Builders of small model aircraft, boats and teaching robots need a micro hobby servo motor: a unit that turns a horn to the angle commanded by a radio receiver and holds it there against a load. It must replace worn units in existing frames, so its mounting, horn fit and plug are fixed. It is used in dry weather but stored in dry and damp air. Linkages often jam. If it is driven past its travel at full torque, it must keep its position reference.

The buyer makes small moulded components and assembles them on its own lines. Its finest tools hold small bores to ±0.015 mm and centre distances to ±0.02 mm. Its stations load mechanical parts only from above or below.

| Item | Target or limit |
|---|---|
| Volume | 1,000,000 a year |
| Factory cost | US$1.00 |
| Plate opening | 23 × 13 mm, with a lead notch at the output end |
| Mounting screws | two, 2 mm, 27.5 mm apart |
| Output axis | 5.3 mm from mid-opening, square to the plate |
| Horn fit | 21-tooth spline, 4.8 mm across, 11 to 14 mm above the plate; 2 mm screw |
| Depth below plate | 18 mm at most |
| Overall length | 36 mm at most |
| Mass without lead | 9 g nominal, 10 g at most |
| Travel | 180° |
| Stall torque | 0.118 N m at 4.8 V, 0.157 N m at 6 V, for seconds |
| Stall load | 1.2 kg at 10 mm, at 4.8 V |
| Working torque | 0.04 N m |
| Speed at 4.8 V | 500°/s (60° in 0.12 s) |
| Input at stall, 6 V | 3.6 W |
| Command | 0.5 to 2.4 ms pulses |
| Lead | at least 200 mm; 3-way socket for 0.64 mm pins at 2.54 mm |

---

**1. What the load asks of the drive**

The stall load of 1.2 kg at 10 mm is 1.2 × 9.81 × 0.010 = 0.118 N m, the same as the 4.8 V torque. The structure is sized for the worst case, 0.157 N m at 6 V. Ordinary work is about a quarter of that.

**2. One motor leaves a narrow choice of ratio**

A bought brushed motor, 8 × 10 × 12 mm with a 9.5 ohm winding, fits upright in the body. Bridge and lead add about 0.6 ohm, so at 6 V it stalls at 6 / 10.1 = 0.59 A and gives about 1.02 mN m. With gear drag I expect about 20,000 rpm at 4.8 V.

Four greased plastic meshes at about 90% each pass 66%. Torque then needs a ratio of at least 157 / (1.02 × 0.66) = 233. Speed allows at most 20,000 / 83.3 = 240. I choose 236.

**3. Four stages on two axes**

Three stages would need 6.2:1 each. On the 5.7 mm centres used here, that gives a wheel of 9.8 mm pitch diameter and a pinion of 1.6 mm. With its tooth tips the wheel no longer fits between the side walls, which stand 9.9 mm apart, and the pinion has almost no rim round a 1.2 mm shaft. Four stages fit:

| Stage | Teeth | Module | Wheel face |
|---|---|---|---|
| 1 | 9:50 | 0.176 mm | 0.7 mm |
| 2 | 10:40 | 0.227 mm | 1.0 mm |
| 3 | 10:34 | 0.258 mm | 2.0 mm |
| 4 | 8:25 | 0.344 mm | 4.4 mm |

The wheels alternate between a fixed pin and the output axis, so four wheels of 9.1 to 9.4 mm share the length of two. Face width grows with torque.

A motor lying down would take 14.7 mm with its shaft, out of 20.6 mm inside. The 8.8 mm position sensor would not fit beside it, and the drive would need a right-angle mesh. The motor therefore stands at one end and the sensor sits under the output.

**4. Plastic teeth, with their limit accepted**

Brass for the last two gears, about 450 mm³, would add some 3 g. That breaks the 10 g limit and works against the cost aim. The motor pinion and first gear are PA6, which fills thin pinions. The other three gears are acetal: the second and third for its strength, the output gear because its journal and spline must keep their size in damp air.

At 6 V stall the last wheel takes 0.157 / 0.00432 = 36 N tangentially, or 41 N along the line of action. I estimate 50 MPa in the pinion teeth and 54 MPa in the wheel. Dry nylon yields at about 80 MPa, damp nylon at 50 and acetal at 65. A 4.8 V stall takes about three quarters of their strength; a 6 V stall leaves no reserve. Once the load has taken up the bearings' play, it sits nearer the tooth tips: at 6 V the last pinion then sees about 59 MPa and its wheel 63, and stage 3 up to 58. Damp nylon would not stand that. The second and third gears are therefore moulded in acetal, which brings them to 58 / 65 = 89% and 59 / 65 = 91% of yield; the output gear is at 63 / 65 = 97%. These sums leave out the stress peak at the tooth roots; it has to be worked out before release, and may call for a stronger plastic. Margins so thin on an estimate need a stall test at 6 V, and whether acetal fills both pinions and wears well against itself has to be tested too.

The first gear is drawn in nylon. Its pinion passes 4 × 0.9 = 3.6 times less torque than stage 3's, through teeth 2.6 times smaller (face × module × radius), which makes about 58 × 2.6 / 3.6 = 42 MPa of damp nylon's 50, again without that peak.

Teeth are laid out for centres 0.02 mm short, which leaves room for swelling. Roots are fully rounded, and the two slow pinions keep at least 0.42 mm of rim over their bores.

**5. Steel axles and plain bearings**

Ball bearings would cost too much here. The output's 4.8 mm journal runs in a 4.86 mm bore in the top cover. Below, the gear is pressed onto the sensor's 1.2 mm shaft, which becomes its lower axle.

Under load the bent shaft leans the journal onto the lower edge of its bore. The lower bearing then takes 41 × 2.6 / 10.7 = 10 N. Over 6.2 mm that makes 62 N mm on a section modulus of 0.17 mm³, or about 370 MPa. A 10 mm horn also pulls sideways with up to 16 N, 3.2 mm above that edge. When it pulls against the tooth load it adds 16 × 3.2 / 10.7 = 5 N, and the shaft sees about 550 MPa. The shaft is therefore ordered in hard-drawn steel, and this case is to be tested.

The first and third gears run on a ground, hardened stainless pin, 1.2 × 12 mm, trapped between deck and cover. The second gear runs free on the sensor shaft.

**6. Position sensing that a jam must not overrun**

A 5 kohm potentiometer sits directly on the output axis, so no extra gear adds backlash to the reading. It covers 220°. A lug on the output gear meets ribs in the cover at ±98°, between the ±90° of travel and the ±110° of the track.

At stall the stop carries 0.157 / 0.0040 = 39 N on about 1 mm², or 39 MPa. ABS yields at about 40 to 45 MPa, and the rotor's blow comes on top. That blow has to be worked out and the stop given a larger face or a stronger plastic, then tested.

**7. Three case mouldings, split across the axes**

A clamshell split lengthwise would put half of each bearing in each half, and the gear centres would depend on how the halves meet. I split the case horizontally instead. The middle case holds motor, potentiometer and pin in one moulding. Gears and top cover load from above, motor, board and bottom cover from below. Only the labels go on from the sides.

ABS suits the thin, stiff walls. Sides carry 0.5° of draft and most walls are 1 to 1.2 mm. The mounting tabs are 2.5 mm thick and cored 0.6 mm deep from below.

Four 1 × 20 mm thread-forming screws run through the two lower mouldings into 0.8 mm pilots in the top cover, so no inserts are needed. Spigots locate the top cover. Crush ribs grip motor, potentiometer and board, so nothing falls out when the case is turned over.

**8. Board and lead in the space left over**

The 10.4 × 9.9 × 0.8 mm FR4 board, with two corners cut off to clear the screws, fits beside the motor's rear end, below the potentiometer. It is to carry a fixed-function servo controller and a four-transistor bridge, which are not in the model yet; their room has to be checked. The bridge is rated at 1.4 A against about 1.1 A on reversal. No programming step is needed.

A jammed linkage can hold the motor at stall for minutes. At full current its winding takes 0.594² × 9.5 = 3.4 W, which at first heats the 3.6 g motor by about 2 °C a second, enough in time to burn a hand and soften the case. After 3 s of stall the controller therefore cuts the motor current to 0.2 A, until the horn moves or is sent back. The winding then takes 0.2² × 9.5 = 0.38 W. With 0.06 A lost to the motor's own drag and 1.9 mN m per ampere, the horn keeps (0.2 − 0.06) × 1.9 × 236 × 0.66 = 41 mN m, about the working torque. This need narrows the controller's choice and may raise its price. How hot the motor then gets in a long jam is to be tested.

Two wires run to the motor and three to the potentiometer, looped so that the board can come out for soldering. The three 1.1 mm lead cores leave through a 3.6 × 0.9 mm notch at the lower seam. It squeezes them by 18% and keeps pull off the joints.

**Making**

- Case parts: injection-moulded ABS, parted at their rims.
- Motor pinion and first gear: injection-moulded PA6, each in one shot.
- Second and third gears: injection-moulded acetal, each in one shot.
- Output gear: injection-moulded acetal. Teeth, journal and spline lie in one mould half, so they run true.
- Control board: two-layer FR4, with its parts soldered to the underside.
- Labels: die-cut polyester film.
- Bought: motor, potentiometer, ground pin, screws, lead and socket.

**Assembly and service**

1. Press the potentiometer into the middle case from above.
2. Press the pinion onto the motor, then the motor into its pocket from below.
3. Stand the pin in the deck. Add gears one, two and three, with grease.
4. Set the potentiometer to mid travel and press on the output gear, so that its lower lug points away from gear three. Add the top cover.
5. Turn the case over. Solder the wires and press in the board.
6. Lay the lead in its notch, fit the bottom cover and drive the screws.
7. Sweep the travel and apply the labels.

With the screws out, the top cover pulls off to reach the gears. The labels bridge only the lower seam and need lifting only to reach the board.

**Check against the brief**

- Volume: to be tested on the line; mouldings and labels come from repeat tooling, but cycle times are not proven.
- Cost: not costed; the bought parts must be quoted and the mouldings costed before release. Plastic gears, plain bearings, thread-forming screws and the fixed-function controller serve it.
- Plate opening: met; the body is 22.7 × 12.4 mm over its labels, in 23 × 13 mm, with the lead at the output end.
- Mounting screws: the 27.5 mm pitch is met. A 2.0 mm hole would leave a 2 mm screw no play, even with the slot that opens it to the tab's end. The holes are therefore 2.2 mm, the close clearance for that screw, which leaves 2.2 − 2.0 = 0.2 mm; the fit is to be tested.
- Output axis and horn fit: sizes met, with the axis 5.3 mm from mid-body and the spline's 21 teeth, 4.8 mm across, 11 to 14 mm above the plate. Squareness and the fit of existing horns are to be tested.
- Depth and length: met at 16 mm of 18 and 32.3 mm of 36.
- Mass: about 9 g by estimate (motor 3.6, case 3.2, the rest about 2); to be weighed.
- Travel: the stops, 196° apart, leave room for 180°; the commanded angle is to be tested with the controller.
- Stall torque and load: 0.123 and 0.158 N m calculated. The 6 V margin is only about 1%, so to be tested; a shortfall would call for a stronger motor, as speed caps the ratio; damp nylon teeth would not carry it, so the last three gears are acetal, at up to 97% of yield (section 4).
- Working torque: about 59 × 0.04 / 0.157 = 15 MPa in the last pinion; motor heating to be tested.
- Speed: 20,000 / 236 rpm gives 60° in 0.118 s; to be tested.
- Input: 6 × 0.594 = 3.6 W; to be measured.
- Command: to be tested with the controller, whose type and pin order are still open.
- Lead and socket: met; the lead is 240 mm, of at least 200, and the socket 3-way at 2.54 mm for 0.64 mm pins.
- Position reference after a jam, and damp storage: to be tested, the first with the strengthened stop (section 6).

These points stay open. A forced horn can strip the teeth; the buyer has to be asked whether stronger gears are needed. Only about 0.35 mm of plastic lies between the tray and the two screw-head seats beside the motor; if it does not fill or hold, the tray must be rounded more there. Shaft and seams are unsealed.

design.py (build123d, millimetres) builds the pieces and their assembly, and ends with product, the parts list, where each made piece names the folder of its shop programs. Its other words: bodies: what moves as one, the first standing still; joins: how the copies of a body hold; joints: a tree, each at 0 in the pose drawn; stops: copies that meet at the end of a range; couples: gears, screws, belts and cables; cables: drawn only; order: each copy with the way it comes from, and how far; show: about six seconds of the product at work; yearly: how many are made in a year; spec: the ratings, loads, sizes and flows of such a product; drives: what moves each axis; tools: tool points with their payload. Part 1 of 2:

FILE: design.py
"""Micro servo, 9 g: three case mouldings, four spur stages, motor, potentiometer, control board and lead."""
from math import acos, atan, cos, degrees, pi, radians, sin, tan

from build123d import *


# Case, outside. Heights count from the base; length and width hold at the lower seam, where the case is widest.
CASE_L, CASE_W, CORNER_R = 22.7, 12.2, 0.4
SEAM, DECK, ROOF, TOWER_TOP, SPLINE_TOP = 5, 16, 22.6, 27, 30
DRAFT = 0.5
LEAN = tan(radians(DRAFT))
INSET = (DECK - SEAM) * LEAN  # of each side at the upper seam
COVER_L, COVER_W, COVER_R = CASE_L - 2 * INSET, CASE_W - 2 * INSET, CORNER_R - INSET
TAB_SPAN, TAB_T = 32.3, 2.5
MOUNT_PITCH, MOUNT_D, MOUNT_SLOT = 27.5, 2.2, 1  # 9 g servo mount: two screws of 2, with close clearance
TAB_RIM, TAB_POCKET_DEPTH = 0.9, 0.6  # the tabs are cored from below, inside a rim that also runs round the hole
TOWER_D, LOBE_BLEND, EDGE_R, FOOT_R = 11.6, 0.8, 0.2, 0.25
LOBE_D = 5.9
RECESS_X, RECESS_L, RECESS_W, RECESS_DEPTH = -6.9, 6.4, 9.6, 0.15
DIMPLE_X, DIMPLE_D, DIMPLE_DEPTH = 1, 1.4, 0.2
LABEL_L, LABEL_H, LABEL_T, LABEL_R, LABEL_Z = 17.2, 12.9, 0.1, 0.5, 9.4

# Fits. Gears, their seats and the case's spigots come from precision tools: bores on ground core pins hold +-0.015, centres and heights +-0.02
END_PLAY, STACK_PLAY, RUN_PLAY, JOURNAL_PLAY, PIN_PLAY = 0.1, 0.05, 0.04, 0.06, 0.02
LIGHT_PRESS, PRESS = 0.01, 0.04  # on a knurl, and on a plain face
CRUSH, LIGHT_CRUSH, RIB_R, RIB_RAMP = 0.2, 0.1, 0.5, 0.5  # grip of crush ribs on a diameter; their radius and their tapered end
LEAD_IN, SMALL_LEAD_IN, EDGE_BREAK = 0.3, 0.2, 0.1  # the small ones are for thin walls, teeth and the ends of thin shafts

# Gearing, from the motor to the output. Stages 2 to 4 share one centre distance, which sets their modules.
TEETH = [(9, 50), (10, 40), (10, 34), (8, 25)]  # pinion and wheel of each stage
OUTPUT_X, PIN_X = 5.3, -0.4
MOTOR_X, CENTRE_PLAY = -5.6, 0.02
CENTRES = [PIN_X - MOTOR_X] + 3 * [OUTPUT_X - PIN_X]
MODULES = [2 * (centres - CENTRE_PLAY) / sum(pair) for centres, pair in zip(CENTRES, TEETH)]  # 0.176, 0.23, 0.26, 0.34
# Tooth form, in modules, with fully rounded roots. The contact ratios are 1.31, 1.29, 1.28 and 1.23, and 1.1 with the bearings' play taken up.
# The two slow pinions have 0.42 of rim, which is one with their wheels and is backed by a close steel shaft
PRESSURE_ANGLE, SHIFT = [25, 25, 27, 27], [0.45, 0.36, 0.3, 0.33]
PINION_ADDENDUM, WHEEL_ADDENDUM = [0.87, 0.92, 0.92, 0.87], [1.24, 1.11, 1.12, 1.14]
BACKLASH, TIP_ROOM, ROOT_ROUND = 0.1, 0.15, 0.35
WHEEL_Z = [16.2, 17.1, 18.3, 20.5]  # undersides of the four wheels
WHEEL_T = [0.7, 1, 2, 4.4]  # their face widths
OUTPUT_TOP = WHEEL_Z[3] + WHEEL_T[3]
GEAR_TOP = [z + STACK_PLAY * way for z, way in ((WHEEL_Z[2], -1), (WHEEL_Z[3], -1), (OUTPUT_TOP, 1))]  # upper ends of the three compound gears
PIN_D, PIN_L, PIN_L_LIMIT, PIN_Z = 1.2, 12, 0.05, 14.25  # ground to length, and trapped between deck and cover
PIN_END_PLAY, PIN_BOSS_D, PIN_WEB_W = 0.2, 2.4, 2
PINION_Z, PINION_TOP, PINION_COLLAR_D, PINION_COLLAR_H = 15.5, 17.5, 2.6, 0.5
SPLINE_D, SPLINE_TEETH, SPLINE_ROOT_D, SPLINE_LAND = 4.8, 21, 4.4, 0.15  # 9 g servo horn spline, 21 teeth
HORN_HOLE_D, HORN_HOLE_DEPTH = 1.7, 4.4  # pilot for the horn's thread-forming screw of 2
HUB_D, HUB_GROOVE_D, HUB_GROOVE_DEPTH = 3, 6.2, 0.6

# End stop. A lug on top of the output gear, which fills two gaps that never mesh, lands on two ribs in the tower,
# between the commanded travel and the ends of the potentiometer. At stall its face bears 39 N on 1 mm2
TRAVEL, STOP_ANGLE, STOP_RIB_ANGLE = 180, 98, 18
LUG_ANGLE, LUG_H = 2 * 360 / TEETH[3][1], 1.05
MARK_R, MARK_H = (1.9, 3.7), 0.9  # the lug under the gear shows mid travel to the gripper and takes the gate; it stays 14 deg clear of gear 3

# Case, inside
WALL, SIDE_WALL, DECK_T, PARTITION_T, ROOF_T, INNER_R = 1, 1.05, 1.2, 1.1, 1.2, 0.25
ROOM_L, ROOM_W = CASE_L - 2 * SIDE_WALL, CASE_W - 2 * WALL
TOWER_ROOM_D, LOBE_ROOM_D, TOWER_ROOF_T, BEARING_D = 9.65, 3.95, 0.9, 6.7
SCREW_X, SCREW_Y, SCREW_D, SCREW_L, SCREW_POINT = 9.75, 4.5, 1, 20, 0.8
SCREW_HOLE_D, SCREW_LAND_D, PILOT_D, PILOT_TOP, POST_R = 1.1, 1.9, 0.8, 21.4, 1.4
HEAD_D, HEAD_H, HEAD_SEAT_D, HEAD_SEAT_Z = 1.9, 0.83, 2, 0.85
TRAY_R = 0.5  # rounds the bottom cover's floor into its walls, which keeps plastic over the screw heads' seats beside the motor
SPIGOT_D, SPIGOT_H = 1.8, 0.7
GUSSET = 3.1  # fills the two corners of the board's room round the screws
LIP_W, LIP_H, LIP_PLAY = 0.6, 0.6, 0.1
LEDGE_X, LEDGE_L, LEDGE_W = (2.5, 6), 1, 0.65
CORING_X, CORING_Y, CORING_D = 0.6, 4, 1.6
SCREWS = [(sx * SCREW_X, sy * SCREW_Y) for sx in (-1, 1) for sy in (-1, 1)]

# Motor, with heights from the can's front face
MOTOR_D, MOTOR_FLATS, MOTOR_L, MOTOR_PLAY = 10, 8, 12, 0.14
MOTOR_Z = DECK - DECK_T
MOTOR_RIB_Y, MOTOR_RIB_L = 2, 4  # six crush ribs hold the can in its pocket
CAN_T, CAP_H, CAP_BOSS_D, CAP_BOSS_H = 0.4, 1.2, 3.4, 0.8
CAP_KEY_W, CAP_KEY_H, VENT_D, VENT_PITCH = 1.6, 0.8, 1.1, (2.6, 5.6)
BUSH_D, BUSH_H, BUSH_PLAY, MOTOR_SHAFT_D = 3.5, 0.6, 0.03, 0.8
KNURL_RIDGES, KNURL_H, KNURL_L = 6, 0.04, 1.4
MAGNET_BORE, MAGNET_W, ARMATURE_D, ARMATURE_Z, ARMATURE_L = 6.4, 5.6, 6, -8, 6
ARMATURE_SLOT, COMMUTATOR_D, COMMUTATOR_L, UNIT_END_PLAY = 1, 2, 2.4, 0.05
TAG_Y, TAG_W, TAG_T, TAG_L, TAG_EYE = 3.4, 1.2, 0.2, 1.4, 0.6
MOTOR_REST_D, MOTOR_OHMS = 3.2, 9.5
PARTITION_X = MOTOR_X + MOTOR_FLATS / 2 + MOTOR_PLAY + PARTITION_T

# Potentiometer, with heights from its seat
POT_D, POT_H, POT_Z, POT_RIM, POT_BASE = 8.8, 2.8, 13, 0.6, 1.6
WELL_PLAY = 0.1  # three crush ribs hold the body in its well
POT_SHAFT_D, POT_SHAFT_TOP, POT_COLLAR_D = 1.2, 24.8, 2.1  # it is also the output's lower axle: at stall it bends with 370 MPa, half of its steel's yield, or with 550, three quarters of it, when the horn pulls against the tooth load
POT_FLAT, POT_FLAT_L = 0.4, 1.8  # the flat begins deep inside the output gear, where little bending is left
POT_RIVET_D, POT_RIVET_H, POT_RIVET_ROOM = 2, 0.5, 2.3
TRACK_R, TRACK_ANGLE, TRACK_T = (2.6, 3.7), 220, 0.1
WIPER_D, WIPER_W, WIPER_T, WIPER_Z = 4.6, 1.4, 0.15, 2.3
KEY_X, KEY_L, KEY_W, KEY_PLAY = -2.9, 1.4, 4.4, 0.1  # the terminal block keys the body in its seat
TERMINAL_PITCH, TERMINAL_W, TERMINAL_L = 1.5, 0.8, 1.2

# Board, with holes from its centre
BOARD_L, BOARD_W, BOARD_T, BOARD_PLAY = 10.4, 9.9, 0.8, 0.2
BOARD_X, BOARD_Z = (PARTITION_X + ROOM_L / 2) / 2, SEAM + LIP_H
WIRE_HOLE_D, PAD_X, LEAD_PAD_PITCH = 0.6, 4.2, 1.25
LEAD_PADS = [(PAD_X, k * LEAD_PAD_PITCH) for k in (1, 0, -1)]  # ground, supply, signal
POT_PADS = [(-PAD_X, k * TERMINAL_PITCH) for k in (1, 0, -1)]  # ground, wiper, supply
MOTOR_PADS = [(-PAD_X, k * TAG_Y) for k in (1, -1)]

# Inner wires. Their loops let the board come out of the case to be soldered
WIRE_D, WIRE_BEND = 0.55, 1.7
POT_LOOP_X, MOTOR_LOOP_X, MOTOR_LOOP_Y, MOTOR_LOOP_Z = 7.5, 4, 4.05, (1.5, 2.3)

# Lead and socket
CORE_D = 1.1
EXIT_W, EXIT_H = 3.6, 0.9  # the notch at the lower seam squeezes the cores by 18%, which takes the pull off their joints
SOCKET_PITCH, SOCKET_L, SOCKET_T = 2.54, 14, 2.5  # three-way socket for square header pins of 0.64
SOCKET_W = 3 * SOCKET_PITCH
SOCKET_NOSE_L, SOCKET_STEP, SOCKET_FRONT, CHAMBER, PIN_ENTRY = 9, 0.1, 0.8, 1.7, 0.9
WINDOW_X, WINDOW_L, TONGUE_L, TONGUE_W, TONGUE_HOOK, DIVIDER_DROP = 3.4, 2.4, 3.2, 1.2, 0.35, 0.25
CONTACT_W, CONTACT_T, CONTACT_L, CRIMP_L = 1.6, 0.2, 12, 4
SOCKET_AT, SOCKET_TURN = (8.7, -36.9, 17.3), (70, 36, -27)
# The lead, 240 long, is wound into a wreath: x, y, z of its middle core, and the ribbon's twist from lying flat in the coil
COIL_AXIS = (-0.4, -0.85, 0.35)
LEAD_WAY = [
    (15.8, -1.3, 5.4, -45), (18.9, -4.9, 6.7, -25), (22, -9.5, 8.1, -20), (25.5, -14.6, 9.7, -15), (29.7, -18.2, 11, 10), (33.9, -20.5, 11.6, 35),
    (36.1, -23.9, 12.1, 40), (35.1, -32.3, 12.4, 30), (34.2, -35.1, 10.3, 15), (33.1, -36.6, 6.9, -5), (31, -37.8, 3.9, 15), (27.1, -40.5, 2.3, 85),
    (22.2, -41.1, 3.3, 150), (18.7, -38.5, 4.4, 185), (16.5, -32.9, 4.9, 185), (15.5, -27.5, 6.7, 160), (15.8, -22.3, 9.3, 110), (17.6, -18.6, 12.1, 75),
    (21, -17.2, 14.7, 70), (24.5, -18.4, 15.8, 65), (27.3, -21.3, 15.5, 50), (29, -26, 14.2, 20), (31.7, -29.7, 13.1, 20), (35.9, -32.1, 9.6, 20),
    (36.5, -35.2, 6.9, 50), (33.9, -39, 5.4, 115), (29.3, -40.3, 5.1, 160), (25.9, -39.6, 4.3, 170), (22.6, -38.3, 4.1, 165), (18.9, -36.1, 2.5, 145),
    (16.9, -32.9, 1.7, 130), (15.5, -28.9, 2.8, 135), (15.4, -24.1, 5.3, 155), (17.6, -19.5, 8.1, 170), (20.8, -17, 11.5, 155), (24.2, -17.1, 13, 110),
    (27.5, -19, 12.8, 75), (29.6, -23, 11.5, 45), (31, -28.4, 9.9, 50), (31, -36.1, 10.2, 100), (31.6, -41, 8.2, 175), (29.7, -44.2, 5.8, 245),
    (27, -44.8, 3.3, 265), (24.2, -43.2, 1.5, 270), (22.4, -39.9, 0.6, 240), (22.3, -35.3, 1.5, 225), (21.6, -32.5, 4.5, 230),
]
LEAD_STRAIGHT, LEAD_FAN = 0.55, (1.25, 1.9)  # straight run outside the exit; the cores' spacing where they part before the socket

UP = (Align.CENTER, Align.CENTER, Align.MIN)
DOWN = (Align.CENTER, Align.CENTER, Align.MAX)


def level(z, x=0):
    """A horizontal plane at height z, with its origin on the axis at x."""
    return Plane.XY.offset(z).shift_origin((x, 0, z))


def polar(radius, angle):
    return radius * cos(angle), radius * sin(angle)


def drafted(sketch, height, end_radius=0):
    """A prism on a horizontal sketch, up or down, that narrows by the mould's draft; its far edge may be rounded."""
    with BuildPart() as prism:
        extrude(sketch, amount=abs(height), dir=(0, 0, height))
        sides = [face for face in prism.faces() if abs(face.normal_at().Z) < 0.5]
        draft(sides, Plane((0, 0, sketch.center().Z), z_dir=(0, 0, height)), DRAFT)
        if end_radius:
            fillet(prism.edges().group_by(Axis.Z)[-1 if height > 0 else 0], end_radius)
    return prism.part


def lead_in(diameter, size, facing):
    """The cone that chamfers the mouth of a hole at z = 0; facing is 1 if the mouth looks up, -1 if down."""
    with BuildPart() as cone:
        with BuildSketch(Plane.XZ):
            Polygon((0, 0), (diameter / 2 + size, 0), (diameter / 2 - size, -2 * facing * size), (0, -2 * facing * size), align=None)
        revolve(axis=Axis.Z)
    return cone.part


def mouth(sketch, size, facing):
    """The wedge that chamfers the mouth of a pocket with that horizontal outline; facing as for lead_in."""
    with BuildPart() as wedge:
        extrude(offset(sketch, size, kind=Kind.INTERSECTION, mode=Mode.PRIVATE), amount=2 * size, dir=(0, 0, -facing))
        sides = [face for face in wedge.faces() if abs(face.normal_at().Z) < 0.5]
        draft(sides, Plane((0, 0, sketch.center().Z), z_dir=(0, 0, -facing)), 45)
    return wedge.part


def tooth_lead_in(tip_radius):
    """The ring that chamfers the upper ends of a pinion's teeth at z = 0, so that its wheel slides into mesh."""
    with BuildPart() as ring:
        with BuildSketch(Plane.XZ):
            Polygon((tip_radius - SMALL_LEAD_IN, 0), (tip_radius + EDGE_BREAK, -SMALL_LEAD_IN - EDGE_BREAK), (tip_radius + EDGE_BREAK, 0), align=None)
        revolve(axis=Axis.Z)
    return ring.part


def crush_rib(length):
    """A round rib that hangs from z = 0 and tapers at its lower end. It is mostly sunk in a wall."""
    with BuildPart() as rib:
        Cylinder(RIB_R, length - RIB_RAMP, align=DOWN)
        with Locations((0, 0, -length)):
            Cone(RIB_R - LEAD_IN, RIB_R, RIB_RAMP, align=UP)
    return rib.part


def sector(radii, angle):
    """Part of a ring, symmetric about +x."""
    half = radians(angle) / 2
    inner, outer = ([polar(r, a) for a in (-half, 0, half)] for r in radii)
    with BuildSketch() as sketch:
        with BuildLine():
            ThreePointArc(*outer)
            Line(outer[2], inner[2])
            ThreePointArc(*inner[::-1])
            Line(inner[0], outer[0])
        make_face()
    return sketch.sketch


def flatted(diameter, flats):
    """The motor's section: round, with two flats that face along x."""
    with BuildSketch() as sketch:
        Circle(diameter / 2)
        Rectangle(flats, 2 * diameter, mode=Mode.INTERSECT)
    return sketch.sketch


def d_section(diameter, flat):
    """A round with one flat, which faces +x at that distance from the axis."""
    with BuildSketch() as sketch:
        Circle(diameter / 2)
        with Locations((flat, 0)):
            Rectangle(diameter, diameter, align=(Align.MIN, Align.CENTER), mode=Mode.SUBTRACT)
    return sketch.sketch


def gusseted(x_from, length, width, gusset):
    """The outline of the board or of its room: a rectangle whose two corners at the output end are cut off."""
    with BuildSketch() as sketch:
        with Locations((x_from, 0)):
            Rectangle(length, width, align=(Align.MIN, Align.CENTER))
        chamfer(sketch.vertices().group_by(Axis.X)[-1], gusset)
    return sketch.sketch


def posts():
    """The screw posts that fill the corners of the gear room."""
    with BuildSketch() as sketch:
        with Locations(*[(x + POST_R * (1 if x > 0 else -1), y + POST_R * (1 if y > 0 else -1)) for x, y in SCREWS]):
            RectangleRounded(4 * POST_R, 4 * POST_R, POST_R)
    return sketch.sketch


def tip_radius(stage, member):
    """Of that stage's pinion (member 0) or wheel (member 1)."""
    return MODULES[stage] * (TEETH[stage][member] / 2 + (PINION_ADDENDUM[stage] + SHIFT[stage], WHEEL_ADDENDUM[stage] - SHIFT[stage])[member])


def teeth(stage, member, first):
    """The outline of that stage's pinion or wheel, with involute flanks and round roots; the first tooth stands at that angle."""
    module, count, shift, alpha = MODULES[stage], TEETH[stage][member], (SHIFT[stage], -SHIFT[stage])[member], radians(PRESSURE_ANGLE[stage])
    base_r, tip_r = module * count / 2 * cos(alpha), tip_radius(stage, member)
    root_r = CENTRES[stage] - CENTRE_PLAY - tip_radius(stage, 1 - member) - module * TIP_ROOM
    foot_r = root_r + module * ROOT_ROUND
    start_r = max(base_r, foot_r)
    if start_r - foot_r < module / 10:
        foot_r = start_r

    def half_tooth(radius):
        angle = acos(min(base_r / radius, 1))
        return (pi / 2 + 2 * shift * tan(alpha) - BACKLASH / 2) / count + (tan(alpha) - alpha) - (tan(angle) - angle)

    flank = [start_r + (tip_r - start_r) * (k / 4) ** 1.5 for k in range(5)]
    step = 2 * pi / count
    with BuildSketch() as sketch:
        with BuildLine():
            for middle in (radians(first) + k * step for k in range(count)):
                rising, falling = ([polar(r, middle + side * half_tooth(r)) for r in flank] for side in (-1, 1))
                feet = [polar(foot_r, middle + turn) for turn in (-half_tooth(foot_r), half_tooth(foot_r), step - half_tooth(foot_r))]
                Spline(*rising)
                ThreePointArc(rising[-1], polar(tip_r, middle), falling[-1])
                Spline(*falling[::-1])
                if foot_r < start_r:
                    Line(feet[0], rising[0])
                    Line(falling[0], feet[1])
                ThreePointArc(feet[1], polar(root_r, middle + step / 2), feet[2])
        make_face()
    return sketch.sketch


def pinion(stage, facing):
    """That stage's pinion, with a tooth toward its wheel."""
    return teeth(stage, 0, facing)


def wheel(stage, facing):
    """That stage's wheel, with a gap toward its pinion."""
    return teeth(stage, 1, facing + 180 / TEETH[stage][1])


def tower(diameter, lobe_diameter, blend):
    """The round tower over the output gear with its lobe over the pin."""
    big, small, centres = diameter / 2 + blend, lobe_diameter / 2 + blend, OUTPUT_X - PIN_X
    at_tower = acos((big**2 + centres**2 - small**2) / (2 * big * centres))
    at_lobe = acos((small**2 + centres**2 - big**2) / (2 * small * centres))
    on_tower = [Vector(OUTPUT_X, 0) + polar(diameter / 2, a) for a in (at_tower - pi, 0, pi - at_tower)]
    on_lobe = [Vector(PIN_X, 0) + polar(lobe_diameter / 2, a) for a in (at_lobe, pi, -at_lobe)]
    with BuildSketch() as sketch:
        with BuildLine():
            ThreePointArc(*on_tower)
            RadiusArc(on_tower[2], on_lobe[0], blend)
            ThreePointArc(*on_lobe)
            RadiusArc(on_lobe[2], on_tower[0], blend)
        make_face()
    return sketch.sketch


def blended_tower(roof, top):
    """The tower with the blend at its foot, which runs out into the cover's sides."""
    with BuildPart() as part:
        add(drafted(level(roof - EDGE_R) * tower(TOWER_D, LOBE_D, LOBE_BLEND), top - roof + EDGE_R, EDGE_R))
        foot = tower(TOWER_D + 2 * FOOT_R, LOBE_D + 2 * FOOT_R, LOBE_BLEND - FOOT_R)
        extrude(level(roof - EDGE_R) * foot, amount=EDGE_R)
        fillet([edge for edge in part.edges().filter_by_position(Axis.Z, roof - 0.01, roof + 0.01) if not edge.is_closed and edge.is_interior], FOOT_R)
        with BuildSketch():
            RectangleRounded(COVER_L, COVER_W, COVER_R)
        extrude(amount=top, taper=DRAFT, mode=Mode.INTERSECT)
    return part.part


def make_top_cover():
    """Origin: the middle of its rim, which is also the underside of the tabs."""
    roof, top, ceiling = ROOF - DECK, TOWER_TOP - DECK, ROOF - ROOF_T - DECK
    tower_ceiling, seat_d = top - TOWER_ROOF_T, SPIGOT_D - LIGHT_CRUSH
    with BuildPart() as cover:
        with BuildSketch():
            RectangleRounded(COVER_L, COVER_W, COVER_R)
        extrude(amount=roof, taper=DRAFT)
        fillet(cover.edges().group_by(Axis.Z)[-1], EDGE_R)
        # mounting tabs, blended into the end walls and cored from below
        with BuildSketch(mode=Mode.PRIVATE) as tabs:
            RectangleRounded(TAB_SPAN, COVER_W, COVER_R)
        add(drafted(tabs.sketch, TAB_T, EDGE_R))
        with BuildSketch(Plane.XZ):
            with Locations((0, TAB_T)):
                Rectangle(COVER_L - 2 * TAB_T * LEAN + 2 * FOOT_R, FOOT_R, align=(Align.CENTER, Align.MIN))
                with Locations((0, FOOT_R)):
                    with GridLocations(COVER_L - 2 * TAB_T * LEAN + 2 * FOOT_R, 0, 2, 1):
                        Circle(FOOT_R, mode=Mode.SUBTRACT)
        extrude(amount=COVER_W / 2 - CORNER_R, both=True)
        with BuildSketch():
            with PolarLocations(MOUNT_PITCH / 2, 2):
                Circle(MOUNT_D / 2)
                Rectangle(TAB_SPAN - MOUNT_PITCH, MOUNT_SLOT, align=(Align.MIN, Align.CENTER))
        extrude(amount=TAB_T, mode=Mode.SUBTRACT)
        with BuildSketch() as pockets:
            Rectangle(TAB_SPAN - 2 * TAB_RIM, COVER_W - 2 * TAB_RIM)
            Rectangle(COVER_L + 2 * TAB_RIM, COVER_W, mode=Mode.SUBTRACT)
            with PolarLocations(MOUNT_PITCH / 2, 2):
                Circle(MOUNT_D / 2 + TAB_RIM, mode=Mode.SUBTRACT)
            fillet(pockets.vertices(), EDGE_R)
        extrude(amount=TAB_POCKET_DEPTH, mode=Mode.SUBTRACT)
        # tower, its dimple and the roof recess
        add(blended_tower(roof, top))
        with Locations((DIMPLE_X, 0, top)):
            Cone(DIMPLE_D / 2 - DIMPLE_DEPTH / 2, DIMPLE_D / 2, DIMPLE_DEPTH, align=DOWN, mode=Mode.SUBTRACT)
        with BuildSketch(level(roof, RECESS_X)):
            RectangleRounded(RECESS_L, RECESS_W, EDGE_R)
        extrude(amount=-RECESS_DEPTH, mode=Mode.SUBTRACT)
        # gear room
        with BuildSketch(mode=Mode.PRIVATE) as room:
            Rectangle(COVER_L - 2 * SIDE_WALL, COVER_W - 2 * SIDE_WALL)
            add(posts(), mode=Mode.SUBTRACT)
        add(drafted(room.sketch, ceiling, INNER_R), mode=Mode.SUBTRACT)
        add(drafted(level(ceiling - INNER_R) * tower(TOWER_ROOM_D, LOBE_ROOM_D, INNER_R), tower_ceiling - ceiling + INNER_R, INNER_R), mode=Mode.SUBTRACT)
        # the two stop ribs, which also tie the bearing to the tower's wall, and the pad that fills the lobe round the pin, with its web to the bearing
        socket = GEAR_TOP[2] + END_PLAY - DECK
        with BuildSketch(level(socket, OUTPUT_X)):
            for side in (-1, 1):
                add(sector((BEARING_D / 2 - INNER_R, TOWER_ROOM_D / 2 + INNER_R), STOP_RIB_ANGLE), rotation=side * (STOP_ANGLE + (LUG_ANGLE + STOP_RIB_ANGLE) / 2))
            with Locations((PIN_X - OUTPUT_X, 0)):
                Circle(LOBE_ROOM_D / 2 + INNER_R)
                Rectangle(OUTPUT_X - PIN_X, PIN_WEB_W, align=(Align.MIN, Align.CENTER))
        extrude(amount=tower_ceiling - socket)
        # plain bearing of the output; its lower face takes the thrust
        thrust = OUTPUT_TOP + END_PLAY - DECK
        with Locations((OUTPUT_X, 0, thrust)):
            Cylinder(BEARING_D / 2, tower_ceiling - thrust, align=UP)
            Cylinder((SPLINE_D + JOURNAL_PLAY) / 2, top - thrust, align=UP, mode=Mode.SUBTRACT)
            add(lead_in(SPLINE_D + JOURNAL_PLAY, LEAD_IN, -1), mode=Mode.SUBTRACT)
        # socket of the gear pin
        with Locations((PIN_X, 0, socket)):
            Cylinder((PIN_D + PIN_PLAY) / 2, PIN_Z + PIN_L + PIN_END_PLAY - DECK - socket, align=UP, mode=Mode.SUBTRACT)
            add(lead_in(PIN_D + PIN_PLAY, LEAD_IN, -1), mode=Mode.SUBTRACT)
        # six-sided seats, whose flats crush onto the middle case's round spigots, and the screws' pilot holes
        with BuildSketch():
            with Locations(*SCREWS):
                RegularPolygon(seat_d / 2, 6, major_radius=False)
        extrude(amount=SPIGOT_H + END_PLAY, mode=Mode.SUBTRACT)
        with Locations(*SCREWS):
            add(lead_in(seat_d, SMALL_LEAD_IN, -1), mode=Mode.SUBTRACT)
        with Locations(*[(x, y, SPIGOT_H + END_PLAY) for x, y in SCREWS]):
            Cylinder(PILOT_D / 2, PILOT_TOP - DECK - SPIGOT_H - END_PLAY, align=UP, mode=Mode.SUBTRACT)
            add(lead_in(PILOT_D, SMALL_LEAD_IN, -1), mode=Mode.SUBTRACT)
    return cover.part


def make_middle_case():
    """Origin: the middle of its lower rim."""
    deck, seat = DECK - SEAM, POT_Z - SEAM
    with BuildPart() as case:
        with BuildSketch():
            RectangleRounded(CASE_L, CASE_W, CORNER_R)
        extrude(amount=deck, taper=DRAFT)
        # hollow spigots, onto which the top cover is pressed
        with Locations(*[(x, y, deck) for x, y in SCREWS]):
            Cylinder(SPIGOT_D / 2, SPIGOT_H, align=UP)
        chamfer(case.edges().group_by(Axis.Z)[-1], EDGE_BREAK)
        # motor pocket; crush ribs grip the can on its flats and its round sides, and the bush centres the shaft
        pocket = level(0, MOTOR_X) * flatted(MOTOR_D + 2 * MOTOR_PLAY, MOTOR_FLATS + 2 * MOTOR_PLAY)
        add(drafted(pocket, MOTOR_Z - SEAM, INNER_R), mode=Mode.SUBTRACT)
        add(mouth(pocket, LEAD_IN, -1), mode=Mode.SUBTRACT)
        with Locations((MOTOR_X, 0, MOTOR_Z - SEAM)):
            Cylinder((BUSH_D + BUSH_PLAY) / 2, DECK_T, align=UP, mode=Mode.SUBTRACT)
            add(lead_in(BUSH_D + BUSH_PLAY, SMALL_LEAD_IN, -1), mode=Mode.SUBTRACT)
            with GridLocations(MOTOR_FLATS - LIGHT_CRUSH + 2 * RIB_R, 2 * MOTOR_RIB_Y, 2, 2):
                add(crush_rib(MOTOR_RIB_L))
            with GridLocations(0, MOTOR_D - LIGHT_CRUSH + 2 * RIB_R, 1, 2):
                add(crush_rib(MOTOR_RIB_L))
        # screw holes, drafted from their middle both ways; the pocket's lead-in spares a land round them
        half = (deck + SPIGOT_H) / 2
        with Locations(*SCREWS):
            Cylinder(SCREW_LAND_D / 2, LEAD_IN, align=UP)
            add(lead_in(SCREW_HOLE_D + 2 * half * LEAN, EDGE_BREAK, -1), mode=Mode.SUBTRACT)
        with Locations(*[(x, y, half) for x, y in SCREWS]):
            Cone(SCREW_HOLE_D / 2, SCREW_HOLE_D / 2 + half * LEAN, half, align=UP, mode=Mode.SUBTRACT)
            Cone(SCREW_HOLE_D / 2 + half * LEAN, SCREW_HOLE_D / 2, half, align=DOWN, mode=Mode.SUBTRACT)
        # room of the board, with four ledges for it, and under each a crush rib that grips its edge
        room = gusseted(PARTITION_X, ROOM_L / 2 - PARTITION_X, ROOM_W, GUSSET)
        add(drafted(room, seat - WALL), mode=Mode.SUBTRACT)
        add(mouth(room, SMALL_LEAD_IN, -1), mode=Mode.SUBTRACT)
        with Locations(*[(x, side * ((BOARD_W - LIGHT_CRUSH) / 2 + RIB_R), LIP_H + BOARD_T + BOARD_PLAY) for x in LEDGE_X for side in (-1, 1)]):
            add(crush_rib(BOARD_T + BOARD_PLAY + RIB_RAMP / 2))
        with BuildSketch(mode=Mode.PRIVATE) as ledge:
            Rectangle(LEDGE_L, 2 * LEDGE_W)
        rib = drafted(ledge.sketch, BOARD_Z + BOARD_T + BOARD_PLAY - POT_Z + WALL)
        with Locations(*[(x, side * ROOM_W / 2, seat - WALL) for x in LEDGE_X for side in (-1, 1)]):
            add(rib)
        with BuildSketch(level(seat - WALL)):
            with Locations((CORING_X, CORING_Y), (CORING_X, -CORING_Y)):
                Circle(CORING_D / 2)
        extrude(amount=deck - seat, taper=DRAFT, mode=Mode.SUBTRACT)
        # well of the potentiometer, with its crush ribs and the openings for its terminal block and its shaft's end
        with BuildSketch(level(deck, OUTPUT_X)):
            Circle((POT_D + WELL_PLAY) / 2)
            with PolarLocations((POT_D - CRUSH) / 2 + RIB_R, 3):
                Circle(RIB_R, mode=Mode.SUBTRACT)
        extrude(amount=seat - deck, mode=Mode.SUBTRACT)
        with Locations((OUTPUT_X, 0, deck)):
            add(lead_in(POT_D - CRUSH, LEAD_IN, 1), mode=Mode.SUBTRACT)
        with BuildSketch(level(seat, OUTPUT_X)):
            Circle(POT_RIVET_ROOM / 2)
            with Locations((KEY_X, 0)):
                Rectangle(KEY_L + KEY_PLAY, KEY_W + KEY_PLAY)
        extrude(amount=-WALL, mode=Mode.SUBTRACT)
        # boss of the gear pin, on which gear 1 runs
        boss = WHEEL_Z[0] - STACK_PLAY
        with Locations((PIN_X, 0, boss - SEAM)):
            Cylinder(PIN_BOSS_D / 2, boss - DECK + LEAD_IN, align=DOWN)
            Cylinder((PIN_D + PIN_PLAY) / 2, boss - PIN_Z, align=DOWN, mode=Mode.SUBTRACT)
            add(lead_in(PIN_D + PIN_PLAY, LEAD_IN, 1), mode=Mode.SUBTRACT)
        # upper half of the lead's exit
        with BuildSketch(Plane.YZ.offset(CASE_L / 2)):
            SlotOverall(EXIT_W, EXIT_H)
        extrude(amount=-2 * WALL, mode=Mode.SUBTRACT)
    return case.part


def make_bottom_cover():
    """Origin: the middle of its rim."""
    lip_l = ROOM_L / 2 - GUSSET - PARTITION_X - 2 * LIP_PLAY
    lip_x, lip_y = PARTITION_X + LIP_PLAY + lip_l / 2, ROOM_W / 2 - LIP_PLAY - LIP_W / 2
    with BuildPart() as cover:
        with BuildSketch(mode=Mode.PRIVATE) as outline:
            RectangleRounded(CASE_L, CASE_W, CORNER_R)
        add(drafted(outline.sketch, -SEAM, EDGE_R))
        # tray; its long walls are thicker under the lips
        with BuildSketch(mode=Mode.PRIVATE) as tray:
            with Locations((MOTOR_X, 0)):
                add(flatted(ROOM_W, MOTOR_FLATS + 2 * MOTOR_PLAY))
                Rectangle(PARTITION_X - MOTOR_X, ROOM_W, align=(Align.MIN, Align.CENTER))
                Rectangle(ROOM_L / 2 - MOTOR_X, 2 * lip_y - LIP_W, align=(Align.MIN, Align.CENTER))
            add(gusseted(-ROOM_L / 2, ROOM_L, ROOM_W + 2 * WALL, GUSSET + WALL), mode=Mode.INTERSECT)
        add(drafted(tray.sketch, WALL - SEAM, TRAY_R), mode=Mode.SUBTRACT)
        # lead-in for the motor's end cap, which spares a land round the screws
        add(mouth(level(0, MOTOR_X) * flatted(ROOM_W, MOTOR_FLATS + 2 * MOTOR_PLAY), LEAD_IN, 1), mode=Mode.SUBTRACT)
        with Locations(*SCREWS):
            Cylinder(SCREW_LAND_D / 2, LEAD_IN, align=DOWN)
        # lips: they locate the cover in the middle case and carry the board
        with Locations((lip_x, lip_y), (lip_x, -lip_y)):
            Box(lip_l, LIP_W, LIP_H, align=UP)
        chamfer([edge for edge in cover.edges().group_by(Axis.Z)[-1] if abs(edge.center().Y) > lip_y - EDGE_BREAK], EDGE_BREAK)
        # rest that keeps the motor's bush in the deck under a knock
        with BuildSketch(level(WALL - SEAM, MOTOR_X)):
            Circle(MOTOR_REST_D / 2)
            Circle(MOTOR_REST_D / 2 - WALL, mode=Mode.SUBTRACT)
        extrude(amount=MOTOR_Z - MOTOR_L - CAP_BOSS_H - END_PLAY - WALL)
        # screw holes, with the heads sunk
        with Locations(*[(x, y, -SEAM) for x, y in SCREWS]):
            Cylinder(SCREW_HOLE_D / 2, SEAM, align=UP, mode=Mode.SUBTRACT)
            Cylinder(HEAD_SEAT_D / 2, HEAD_SEAT_Z, align=UP, mode=Mode.SUBTRACT)
            with Locations((0, 0, HEAD_SEAT_Z)):
                add(lead_in(SCREW_HOLE_D, EDGE_BREAK, -1), mode=Mode.SUBTRACT)
        # lower half of the lead's exit
        with BuildSketch(Plane.YZ.offset(CASE_L / 2)):
            SlotOverall(EXIT_W, EXIT_H)
        extrude(amount=-2 * WALL, mode=Mode.SUBTRACT)
    return cover.part


def make_motor_pinion():
    with BuildPart() as gear:
        Cylinder(PINION_COLLAR_D / 2, PINION_COLLAR_H, align=UP)
        extrude(level(PINION_COLLAR_H) * pinion(0, 0), amount=PINION_TOP - PINION_Z - PINION_COLLAR_H)
        Cylinder((MOTOR_SHAFT_D - LIGHT_PRESS) / 2, PINION_TOP - PINION_Z, align=UP, mode=Mode.SUBTRACT)
        add(lead_in(MOTOR_SHAFT_D - LIGHT_PRESS, LEAD_IN, -1), mode=Mode.SUBTRACT)
        with Locations((0, 0, PINION_TOP - PINION_Z)):
            add(tooth_lead_in(tip_radius(0, 0)), mode=Mode.SUBTRACT)
    return gear.part


def compound_gear(stage, shaft, facing):
    """The wheel of that stage under the pinion of the next, free on its shaft; facing: the angles at which the two mesh."""
    height = GEAR_TOP[stage] - WHEEL_Z[stage]
    with BuildPart() as gear:
        extrude(wheel(stage, facing[0]), amount=WHEEL_T[stage])
        extrude(level(WHEEL_T[stage]) * pinion(stage + 1, facing[1]), amount=height - WHEEL_T[stage])
        Cylinder((shaft + RUN_PLAY) / 2, height, align=UP, mode=Mode.SUBTRACT)
        add(lead_in(shaft + RUN_PLAY, LEAD_IN, -1), mode=Mode.SUBTRACT)
        with Locations((0, 0, height)):
            add(tooth_lead_in(tip_radius(stage + 1, 0)), mode=Mode.SUBTRACT)
    return gear.part


def make_gear_1():
    return compound_gear(0, PIN_D, (180, 0))


def make_gear_2():
    return compound_gear(1, POT_SHAFT_D, (180, 180))


def make_gear_3():
    return compound_gear(2, PIN_D, (0, 0))


def make_output_gear():
    """Origin: on its axis, at the underside of the teeth."""
    top, bore = SPLINE_TOP - WHEEL_Z[3], POT_SHAFT_TOP - WHEEL_Z[3]
    step, land = 2 * pi / SPLINE_TEETH, SPLINE_LAND / SPLINE_D
    with BuildPart() as gear:
        extrude(wheel(3, 180), amount=WHEEL_T[3])
        # journal and spline
        Cylinder(SPLINE_D / 2, top, align=UP)
        chamfer(gear.edges().group_by(Axis.Z)[-1], LEAD_IN)
        fillet(gear.edges().filter_by(GeomType.CIRCLE).filter_by_position(Axis.Z, WHEEL_T[3], WHEEL_T[3]).sort_by(SortBy.LENGTH)[-1], INNER_R)
        with BuildSketch(level(top)):
            with PolarLocations(0, SPLINE_TEETH):
                Polygon(polar(SPLINE_ROOT_D / 2, step / 2), polar(SPLINE_D / 2, land), polar(SPLINE_D / 2 + LEAD_IN, step / 2), polar(SPLINE_D / 2, step - land), align=None)
        extrude(amount=TOWER_TOP - SPLINE_TOP, mode=Mode.SUBTRACT)
        with Locations((0, 0, top)):
            Cylinder(HORN_HOLE_D / 2, HORN_HOLE_DEPTH, align=DOWN, mode=Mode.SUBTRACT)
            add(lead_in(HORN_HOLE_D, SMALL_LEAD_IN, 1), mode=Mode.SUBTRACT)
        # stop lug, which passes outside the cover's bearing
        extrude(sector((BEARING_D / 2 + END_PLAY, tip_radius(3, 1)), LUG_ANGLE), amount=WHEEL_T[3] + LUG_H)
        # groove round the hub, and the lug that marks mid travel
        with BuildSketch():
            Circle(HUB_GROOVE_D / 2)
            Circle(HUB_D / 2, mode=Mode.SUBTRACT)
        extrude(amount=HUB_GROOVE_DEPTH, mode=Mode.SUBTRACT)
        extrude(level(HUB_GROOVE_DEPTH) * sector(MARK_R, LUG_ANGLE), amount=-HUB_GROOVE_DEPTH - MARK_H)
        # the bore is pressed onto the potentiometer's shaft and bottoms on its end: the round seat bears the tooth load, the flat turns the wiper
        Cylinder((POT_SHAFT_D - PRESS) / 2, bore - POT_FLAT_L + END_PLAY, align=UP, mode=Mode.SUBTRACT)
        extrude(d_section(POT_SHAFT_D - PRESS, POT_FLAT - PRESS / 2), amount=bore, mode=Mode.SUBTRACT)
        add(lead_in(POT_SHAFT_D - PRESS, LEAD_IN, -1), mode=Mode.SUBTRACT)
    return gear.part


def make_board():
    with BuildPart() as board:
        with BuildSketch():
            add(gusseted(-BOARD_L / 2, BOARD_L, BOARD_W, GUSSET))
            with Locations(*LEAD_PADS, *POT_PADS, *MOTOR_PADS):
                Circle(WIRE_HOLE_D / 2, mode=Mode.SUBTRACT)
        extrude(amount=BOARD_T)
    return board.part


def make_label():
    with BuildPart() as label:
        with BuildSketch():
            RectangleRounded(LABEL_L, LABEL_H, LABEL_R)
        extrude(amount=LABEL_T)
    return label.part


def make_motor_can():
    """The drawn can with its two magnets."""
    with BuildPart() as can:
        extrude(flatted(MOTOR_D, MOTOR_FLATS), amount=CAP_H - MOTOR_L)
        fillet(can.edges().group_by(Axis.Z)[-1], CAN_T)
        extrude(level(-CAN_T) * flatted(MOTOR_D - 2 * CAN_T, MOTOR_FLATS - 2 * CAN_T), amount=-MOTOR_L, mode=Mode.SUBTRACT)
        with BuildSketch(level(ARMATURE_Z)):
            Circle((MOTOR_D - CAN_T) / 2)
            Circle(MAGNET_BORE / 2, mode=Mode.SUBTRACT)
            Rectangle(MAGNET_W, MOTOR_D, mode=Mode.INTERSECT)
        extrude(amount=ARMATURE_L)
        with BuildSketch():
            Circle(BUSH_D / 2)
            with GridLocations(*VENT_PITCH, 2, 2):
                Circle(VENT_D / 2)
        extrude(amount=-CAN_T, mode=Mode.SUBTRACT)
        with Locations((0, 0, CAP_H - MOTOR_L)):
            Box(MOTOR_FLATS, CAP_KEY_W, CAP_KEY_H, align=UP, mode=Mode.SUBTRACT)
    return can.part


def make_motor_cap():
    with BuildPart() as cap:
        extrude(level(-MOTOR_L) * flatted(MOTOR_D, MOTOR_FLATS), amount=CAP_H)
        chamfer(cap.edges().group_by(Axis.Z)[0], LEAD_IN)
        with Locations(*[(side * (MOTOR_FLATS - CAN_T) / 2, 0, CAP_H - MOTOR_L) for side in (-1, 1)]):
            Box(CAN_T, CAP_KEY_W, CAP_KEY_H, align=UP)
        with Locations((0, 0, -MOTOR_L)):
            Cylinder(CAP_BOSS_D / 2, CAP_BOSS_H, align=DOWN)
            Cylinder((MOTOR_SHAFT_D + BUSH_PLAY) / 2, CAP_H, align=UP, mode=Mode.SUBTRACT)
    return cap.part


def make_motor_bush():
    with BuildPart() as bush:
        with BuildSketch(level(BUSH_H)):
            Circle(BUSH_D / 2)
            Circle((MOTOR_SHAFT_D + BUSH_PLAY) / 2, mode=Mode.SUBTRACT)
        extrude(amount=-BUSH_H - 2 * CAN_T)
    return bush.part


def make_motor_tag():
    with BuildPart() as tag:
        Box(TAG_W, TAG_T, TAG_L, align=DOWN)
        with BuildSketch(Plane.XZ):
            with Locations((0, TAG_W / 2 - TAG_L)):
                Circle(TAG_EYE / 2)
        extrude(amount=TAG_T, both=True, mode=Mode.SUBTRACT)
    return tag.part


def make_motor_rotor():
    """Shaft with a straight knurl for the pinion, wound three-pole armature and commutator."""
    with BuildPart() as rotor:
        with Locations((0, 0, UNIT_END_PLAY - MOTOR_L)):
            Cylinder(MOTOR_SHAFT_D / 2, PINION_TOP - MOTOR_Z + MOTOR_L - UNIT_END_PLAY, align=UP)
        chamfer(rotor.edges().group_by(Axis.Z)[-1], EDGE_BREAK)
        with BuildSketch(level(PINION_TOP - MOTOR_Z - LEAD_IN)):
            with PolarLocations(MOTOR_SHAFT_D / 2 - KNURL_H / 2, KNURL_RIDGES):
                RegularPolygon(1.5 * KNURL_H, 4)
        extrude(amount=-KNURL_L)
        with BuildSketch(level(ARMATURE_Z)):
            Circle(ARMATURE_D / 2)
            with PolarLocations(ARMATURE_D / 2, 3):
                Rectangle(ARMATURE_D / 2, ARMATURE_SLOT, mode=Mode.SUBTRACT)
        extrude(amount=ARMATURE_L)
        with Locations((0, 0, ARMATURE_Z)):
            Cylinder(COMMUTATOR_D / 2, COMMUTATOR_L, align=DOWN)
            Cylinder(COMMUTATOR_D / 2, -ARMATURE_Z - 2 * CAN_T - UNIT_END_PLAY, align=UP)
    return rotor.part


def make_pot_body():
    with BuildPart() as body:
        Cylinder(POT_D / 2, POT_H, align=UP)
        with Locations((0, 0, POT_BASE)):
            Cylinder(POT_D / 2 - POT_RIM, POT_H, align=UP, mode=Mode.SUBTRACT)
        extrude(level(POT_BASE) * sector(TRACK_R, TRACK_ANGLE), amount=TRACK_T)
        Cylinder((POT_SHAFT_D + BUSH_PLAY) / 2, POT_H, align=UP, mode=Mode.SUBTRACT)
        with Locations((KEY_X, 0)):
            Box(KEY_L, KEY_W, WALL, align=DOWN)
    return body.part


def make_pot_terminal():
    with BuildPart() as terminal:
        Box(TAG_T, TERMINAL_W, TERMINAL_L, align=DOWN)
    return terminal.part


def make_pot_shaft():
    """The shaft with its wiper; the collar carries gear 2, and the riveted end keeps it in the body."""
    top, flat_from = POT_SHAFT_TOP - POT_Z, POT_SHAFT_TOP - POT_FLAT_L - POT_Z
    with BuildPart() as shaft:
        with Locations((0, 0, -UNIT_END_PLAY)):
            Cylinder(POT_RIVET_D / 2, POT_RIVET_H, align=DOWN)
            Cylinder(POT_SHAFT_D / 2, flat_from + UNIT_END_PLAY, align=UP)
        tip = level(top - SMALL_LEAD_IN) * d_section(POT_SHAFT_D, POT_FLAT)
        extrude(tip, amount=flat_from - top + SMALL_LEAD_IN)
        extrude(tip, amount=SMALL_LEAD_IN, taper=30)
        with Locations((0, 0, POT_BASE)):
            Cylinder(POT_COLLAR_D / 2, WHEEL_Z[1] - STACK_PLAY - POT_Z - POT_BASE, align=UP)
        with BuildSketch(level(WIPER_Z)):
            Circle(WIPER_D / 2)
            Rectangle(sum(TRACK_R) / 2 + WIPER_T, WIPER_W, align=(Align.MIN, Align.CENTER))
        extrude(amount=WIPER_T)
        with Locations((sum(TRACK_R) / 2, 0, WIPER_Z)):
            Box(2 * WIPER_T, WIPER_W, WIPER_Z - POT_BASE - TRACK_T, align=DOWN)
    return shaft.part


def make_gear_pin():
    with BuildPart() as pin:
        Cylinder(PIN_D / 2, PIN_L, align=UP)
        chamfer(pin.edges().filter_by(GeomType.CIRCLE), EDGE_BREAK)
    return pin.part


def make_case_screw():
    with BuildPart() as screw:
        Cylinder(HEAD_D / 2, HEAD_H, align=UP)
        fillet(screw.edges().group_by(Axis.Z)[-1], HEAD_H / 2)
        Cylinder(SCREW_D / 2, SCREW_L - SCREW_POINT, align=DOWN)
        with Locations((0, 0, -SCREW_L)):
            Cone(SCREW_D / 10, SCREW_D / 2, SCREW_POINT, align=UP)
        # cross recess
        with BuildSketch(level(HEAD_H)):
            with PolarLocations(0, 2, angular_range=180):
                Rectangle(SCREW_D, SCREW_D / 4)
        extrude(amount=-HEAD_H / 2, mode=Mode.SUBTRACT)
    return screw.part


def make_socket_housing():
    """Origin: the middle of its front face; x runs toward the lead, and the latches lie toward +z."""
    ways = [k * SOCKET_PITCH for k in (-1, 0, 1)]
    with BuildPart() as housing:
        Box(SOCKET_NOSE_L, SOCKET_W - 2 * SOCKET_STEP, SOCKET_T, align=(Align.MIN, Align.CENTER, Align.CENTER))
        with Locations((SOCKET_NOSE_L, 0)):
            Box(SOCKET_L - SOCKET_NOSE_L, SOCKET_W, SOCKET_T, align=(Align.MIN, Align.CENTER, Align.CENTER))
        with Locations(*[(SOCKET_FRONT, y) for y in ways]):
            Box(SOCKET_L, CHAMBER, CHAMBER, align=(Align.MIN, Align.CENTER, Align.CENTER), mode=Mode.SUBTRACT)
        # funnels for the header's pins
        with BuildSketch(Plane.YZ):
            with Locations(*[(y, 0) for y in ways]):
                Rectangle(CHAMBER, CHAMBER)
        extrude(amount=SOCKET_FRONT, taper=degrees(atan((CHAMBER - PIN_ENTRY) / 2 / SOCKET_FRONT)), mode=Mode.SUBTRACT)
        # windows, and the tongues whose hooks drop in behind the contacts
        with BuildSketch(level(CHAMBER / 2, WINDOW_X)):
            with Locations(*[(0, y) for y in ways]):
                Rectangle(WINDOW_L + TONGUE_L, CHAMBER, align=(Align.MIN, Align.CENTER))
            with Locations(*[(WINDOW_L, y) for y in ways]):
                Rectangle(TONGUE_L, TONGUE_W, align=(Align.MIN, Align.CENTER), mode=Mode.SUBTRACT)
        extrude(amount=SOCKET_T, mode=Mode.SUBTRACT)
        with BuildSketch(level(SOCKET_T / 2, WINDOW_X)):
            with GridLocations(0, SOCKET_PITCH, 1, 2):
                Rectangle(WINDOW_L + TONGUE_L, SOCKET_PITCH - TONGUE_W, align=(Align.MIN, Align.CENTER))
        extrude(amount=-DIVIDER_DROP, mode=Mode.SUBTRACT)
        hook = WINDOW_X + WINDOW_L
        with BuildSketch(*[Plane.XZ.offset(y) for y in ways]):
            Polygon((hook, CHAMBER / 2), (hook, CHAMBER / 2 - TONGUE_HOOK), (hook + TONGUE_L / 2, CHAMBER / 2), align=None)
        extrude(amount=TONGUE_W / 2, both=True)
    return housing.part


def make_socket_contact():
    """A box that takes the pin, an open neck and the crimp barrel; the origin is that of the housing."""
    box_l, drop = WINDOW_X + WINDOW_L - SOCKET_FRONT - UNIT_END_PLAY, (CONTACT_W - CHAMBER) / 2
    with BuildPart() as contact:
        with BuildSketch(Plane.YZ.offset(SOCKET_FRONT)):
            Rectangle(CONTACT_W, CHAMBER)
            Rectangle(CONTACT_W - 2 * CONTACT_T, CHAMBER - 2 * CONTACT_T, mode=Mode.SUBTRACT)
        extrude(amount=CONTACT_L)
        with Locations((SOCKET_FRONT + box_l, 0, drop)):
            Box(CONTACT_L - box_l - CRIMP_L, CONTACT_W, CHAMBER, align=(Align.MIN, Align.CENTER, Align.MIN), mode=Mode.SUBTRACT)
    return contact.part


SOCKET = Location(SOCKET_AT, SOCKET_TURN)
LABEL = Location((0, (LABEL_Z - SEAM) * LEAN - CASE_W / 2, LABEL_Z), (90 - DRAFT, 0, 0))
MOTOR = Location((MOTOR_X, 0, MOTOR_Z))
POT = Location((OUTPUT_X, 0, POT_Z))


def lead_core(k):
    """The way of one core (1 brown, 0 red, -1 orange) from its pad through the exit and the coil to its contact."""
    def in_socket(x):
        return (SOCKET * Location((x, k * SOCKET_PITCH, 0))).position

    def heading(before, here, after):
        return ((here - before).normalized() + (after - here).normalized()).normalized()

    outside = Vector(CASE_L / 2 + LEAD_STRAIGHT, 0, SEAM)
    middle = [outside, *(Vector(row[:3]) for row in LEAD_WAY), (SOCKET * Location((SOCKET_L, 0, 0))).position]
    spacing = [CORE_D] * (len(LEAD_WAY) - len(LEAD_FAN)) + list(LEAD_FAN)
    points = [outside + (0, k * CORE_D, 0)]
    for before, here, after, row, apart in zip(middle, middle[1:], middle[2:], LEAD_WAY, spacing):
        ahead = heading(before, here, after)
        outward = Vector(COIL_AXIS).cross(ahead).normalized()
        points.append(here + (outward * cos(radians(row[3])) + ahead.cross(outward) * sin(radians(row[3]))) * k * apart)
    points.append(in_socket(SOCKET_L))
    inward = (in_socket(0) - in_socket(SOCKET_L)).normalized()
    pad_x, pad_y = LEAD_PADS[1 - k]
    return [
        ["frame", [BOARD_X + pad_x, pad_y, BOARD_Z - CORE_D / 2], [1, 0, 0]],
        ["frame", list(points[0]), [1, 0, 0]],
        *(["frame", list(here), list(heading(before, here, after))] for before, here, after in zip(points, points[1:], points[2:])),
        ["frame", list(points[-1]), list(inward)],
        ["frame", list(in_socket(SOCKET_FRONT + CONTACT_L - CRIMP_L / 2)), list(inward)],
    ]


def motor_wire(side, z):
    """From the eye of that side's motor tag along the floor at height z, round under the board and up to the hole on the other side."""
    hole_x, eye_z, turn = BOARD_X - PAD_X, MOTOR_Z - MOTOR_L - TAG_L + TAG_W / 2, (MOTOR_LOOP_Y + TAG_Y) / 2
    return [
        ["frame", [MOTOR_X + TAG_W / 2, side * TAG_Y, eye_z], [1, 0, 0]],
        ["frame", [PARTITION_X, side * MOTOR_LOOP_Y, z], [1, 0, 0]],
        ["frame", [MOTOR_LOOP_X, side * MOTOR_LOOP_Y, z], [1, 0, 0]],
        ["frame", [MOTOR_LOOP_X + turn, side * (MOTOR_LOOP_Y - turn), z], [0, -side, 0]],
        ["frame", [MOTOR_LOOP_X, -side * TAG_Y, z], [-1, 0, 0]],
        ["frame", [hole_x, -side * TAG_Y, BOARD_Z], [0, 0, 1]],
    ]


def pot_wire(y):
    """From a terminal of the potentiometer out under its seat, and back over the board to its hole."""
    hole_x, low = BOARD_X - PAD_X, BOARD_Z + BOARD_T + WIRE_BEND
    return [
        ["frame", [OUTPUT_X + KEY_X + TAG_T / 2, y, low + 2 * WIRE_BEND], [1, 0, 0]],
        ["frame", [POT_LOOP_X, y, low + 2 * WIRE_BEND], [1, 0, 0]],
        ["frame", [POT_LOOP_X + WIRE_BEND, y, low + WIRE_BEND], [0, 0, -1]],
        ["frame", [POT_LOOP_X, y, low], [-1, 0, 0]],
        ["frame", [hole_x + WIRE_BEND, y, low], [-1, 0, 0]],
        ["frame", [hole_x, y, BOARD_Z + BOARD_T], [0, 0, -1]],
    ]

if __name__ == "__main__":
    tag, terminal, screw, contact, label = make_motor_tag(), make_pot_terminal(), make_case_screw(), make_socket_contact(), make_label()
    assembly = Compound(children=[
        Location((0, 0, SEAM)) * make_middle_case(),  # Middle case-1
        Location((0, 0, DECK)) * make_top_cover(),  # Top cover-1
        Location((0, 0, SEAM)) * make_bottom_cover(),  # Bottom cover-1
        *[Location((x, y, HEAD_SEAT_Z), (180, 0, 0)) * screw for x, y in SCREWS],  # Case screw
        *[Location((0, 0, 0), (0, 0, turn)) * LABEL * label for turn in (0, 180)],  # Label
        MOTOR * make_motor_can(),  # Motor can-1
        MOTOR * make_motor_cap(),  # Motor end cap-1
        MOTOR * make_motor_bush(),  # Motor bush-1
        *[MOTOR * Location((0, side * TAG_Y, -MOTOR_L)) * tag for side in (1, -1)],  # Motor tag
        MOTOR * make_motor_rotor(),  # Motor rotor-1
        Location((MOTOR_X, 0, PINION_Z)) * make_motor_pinion(),  # Motor pinion-1
        Location((PIN_X, 0, PIN_Z)) * make_gear_pin(),  # Gear pin-1
        Location((PIN_X, 0, WHEEL_Z[0])) * make_gear_1(),  # First gear-1
        Location((OUTPUT_X, 0, WHEEL_Z[1])) * make_gear_2(),  # Second gear-1
        Location((PIN_X, 0, WHEEL_Z[2])) * make_gear_3(),  # Third gear-1
        Location((OUTPUT_X, 0, WHEEL_Z[3])) * make_output_gear(),  # Output gear-1
        POT * make_pot_body(),  # Potentiometer body-1
        *[POT * Location((KEY_X, y, -WALL)) * terminal for _, y in POT_PADS],  # Potentiometer terminal
        POT * make_pot_shaft(),  # Potentiometer shaft-1
        Location((BOARD_X, 0, BOARD_Z)) * make_board(),  # Control board-1
        SOCKET * make_socket_housing(),  # Socket housing-1
        *[SOCKET * Location((0, k * SOCKET_PITCH, 0)) * contact for k in (1, 0, -1)],  # Socket contact
    ])

BLACK, WHITE = "#17171b plastic", "#f1f1f4 plastic"
MOTOR_UNIT = f"brushed DC motor 8 x 10 x 12 with knurled shaft, 3 to 7.2 V, {MOTOR_OHMS} ohm, free 21200 rpm and 0.06 A at 4.8 V, stall 1.09 mN m and 0.63 A at 6 V"
POT_UNIT = f"servo potentiometer 5 kohm linear, {TRACK_ANGLE} deg, {POT_D} dia, with flatted {POT_SHAFT_D} shaft of hard-drawn steel, brass-plated"
SOCKET_UNIT = "servo socket 3-way 2.54 mm with crimp contacts, 3 A"
MOTOR_PARTS = ["Motor can-1", "Motor end cap-1", "Motor bush-1", "Motor tag-1", "Motor tag-2", "Motor rotor-1"]
POT_PARTS = ["Potentiometer body-1", "Potentiometer terminal-1", "Potentiometer terminal-2", "Potentiometer terminal-3", "Potentiometer shaft-1"]
SOCKET_PARTS = ["Socket housing-1", "Socket contact-1", "Socket contact-2", "Socket contact-3"]
RATIOS = [-wheel_teeth / pinion_teeth for pinion_teeth, wheel_teeth in TEETH]  # 236 to 1 in all
STALL_TORQUE = (0.118, 0.157)  # N m at 4.8 and at 6 V
ABOVE, BELOW = [0, 0, 1], [0, 0, -1]

product = {
    "name": "Micro servo, 9 g",
    "yearly": 1000000,
    "pieces": {
        "Top cover": {"folder": "top_cover", "material": "ABS", "finish": BLACK},
        "Middle case": {"folder": "middle_case", "material": "ABS", "finish": BLACK},
        "Bottom cover": {"folder": "bottom_cover", "material": "ABS", "finish": BLACK},
        # Nylon fills the thinnest pinions. Its gears are drawn at half their swell: from dry to damp a pair's radii change by +-0.016, and the centres allow 0.02.
        # Gears 2 and 3 are acetal for its strength when damp, and the output gear because it keeps the size of journal and spline. Teeth and journals are greased.
        "Motor pinion": {"folder": "motor_pinion", "material": "PA6", "finish": WHITE},
        "First gear": {"folder": "first_gear", "material": "PA6", "finish": WHITE},
        "Second gear": {"folder": "second_gear", "material": "acetal (POM)", "finish": WHITE},
        "Third gear": {"folder": "third_gear", "material": "acetal (POM)", "finish": WHITE},
        "Output gear": {"folder": "output_gear", "material": "acetal (POM)", "finish": WHITE},
        "Control board": {"folder": "control_board", "material": "FR4", "finish": "#1c6b3a plastic"},
        "Label": {"folder": "label", "material": "PET", "finish": "#2b2a2c plastic"},
        "Case screw": {"bought": f"TAPPING {SCREW_D}x{SCREW_L}", "finish": "nickel"},
        "Gear pin": {"bought": f"ground pin {PIN_D} h6 x {PIN_L} +-{PIN_L_LIMIT}, hardened stainless", "material": "stainless steel 420", "finish": "stainless steel"},
        "Motor can": {"bought": MOTOR_UNIT, "material": "steel", "finish": "zinc steel", "grams": 2.2},
        "Motor end cap": {"bought": MOTOR_UNIT, "material": "PA6", "finish": "black plastic", "grams": 0.2},
        "Motor bush": {"bought": MOTOR_UNIT, "material": "sintered bronze", "finish": "bronze", "grams": 0.1},
        "Motor tag": {"bought": MOTOR_UNIT, "material": "brass", "finish": "brass", "grams": 0.002},
        "Motor rotor": {"bought": MOTOR_UNIT, "material": "steel", "finish": "copper", "grams": 1.1},
        "Potentiometer body": {"bought": POT_UNIT, "material": "PBT-GF30", "finish": "#6fbf5a plastic", "grams": 0.25},
        "Potentiometer terminal": {"bought": POT_UNIT, "material": "brass", "finish": "brass", "grams": 0.002},
        "Potentiometer shaft": {"bought": POT_UNIT, "material": "steel", "finish": "brass", "grams": 0.18},
        "Socket housing": {"bought": SOCKET_UNIT, "material": "PA6", "finish": "#2c2c31 plastic", "grams": 0.2},
        "Socket contact": {"bought": SOCKET_UNIT, "material": "brass", "finish": "tin", "grams": 0.08},
    },
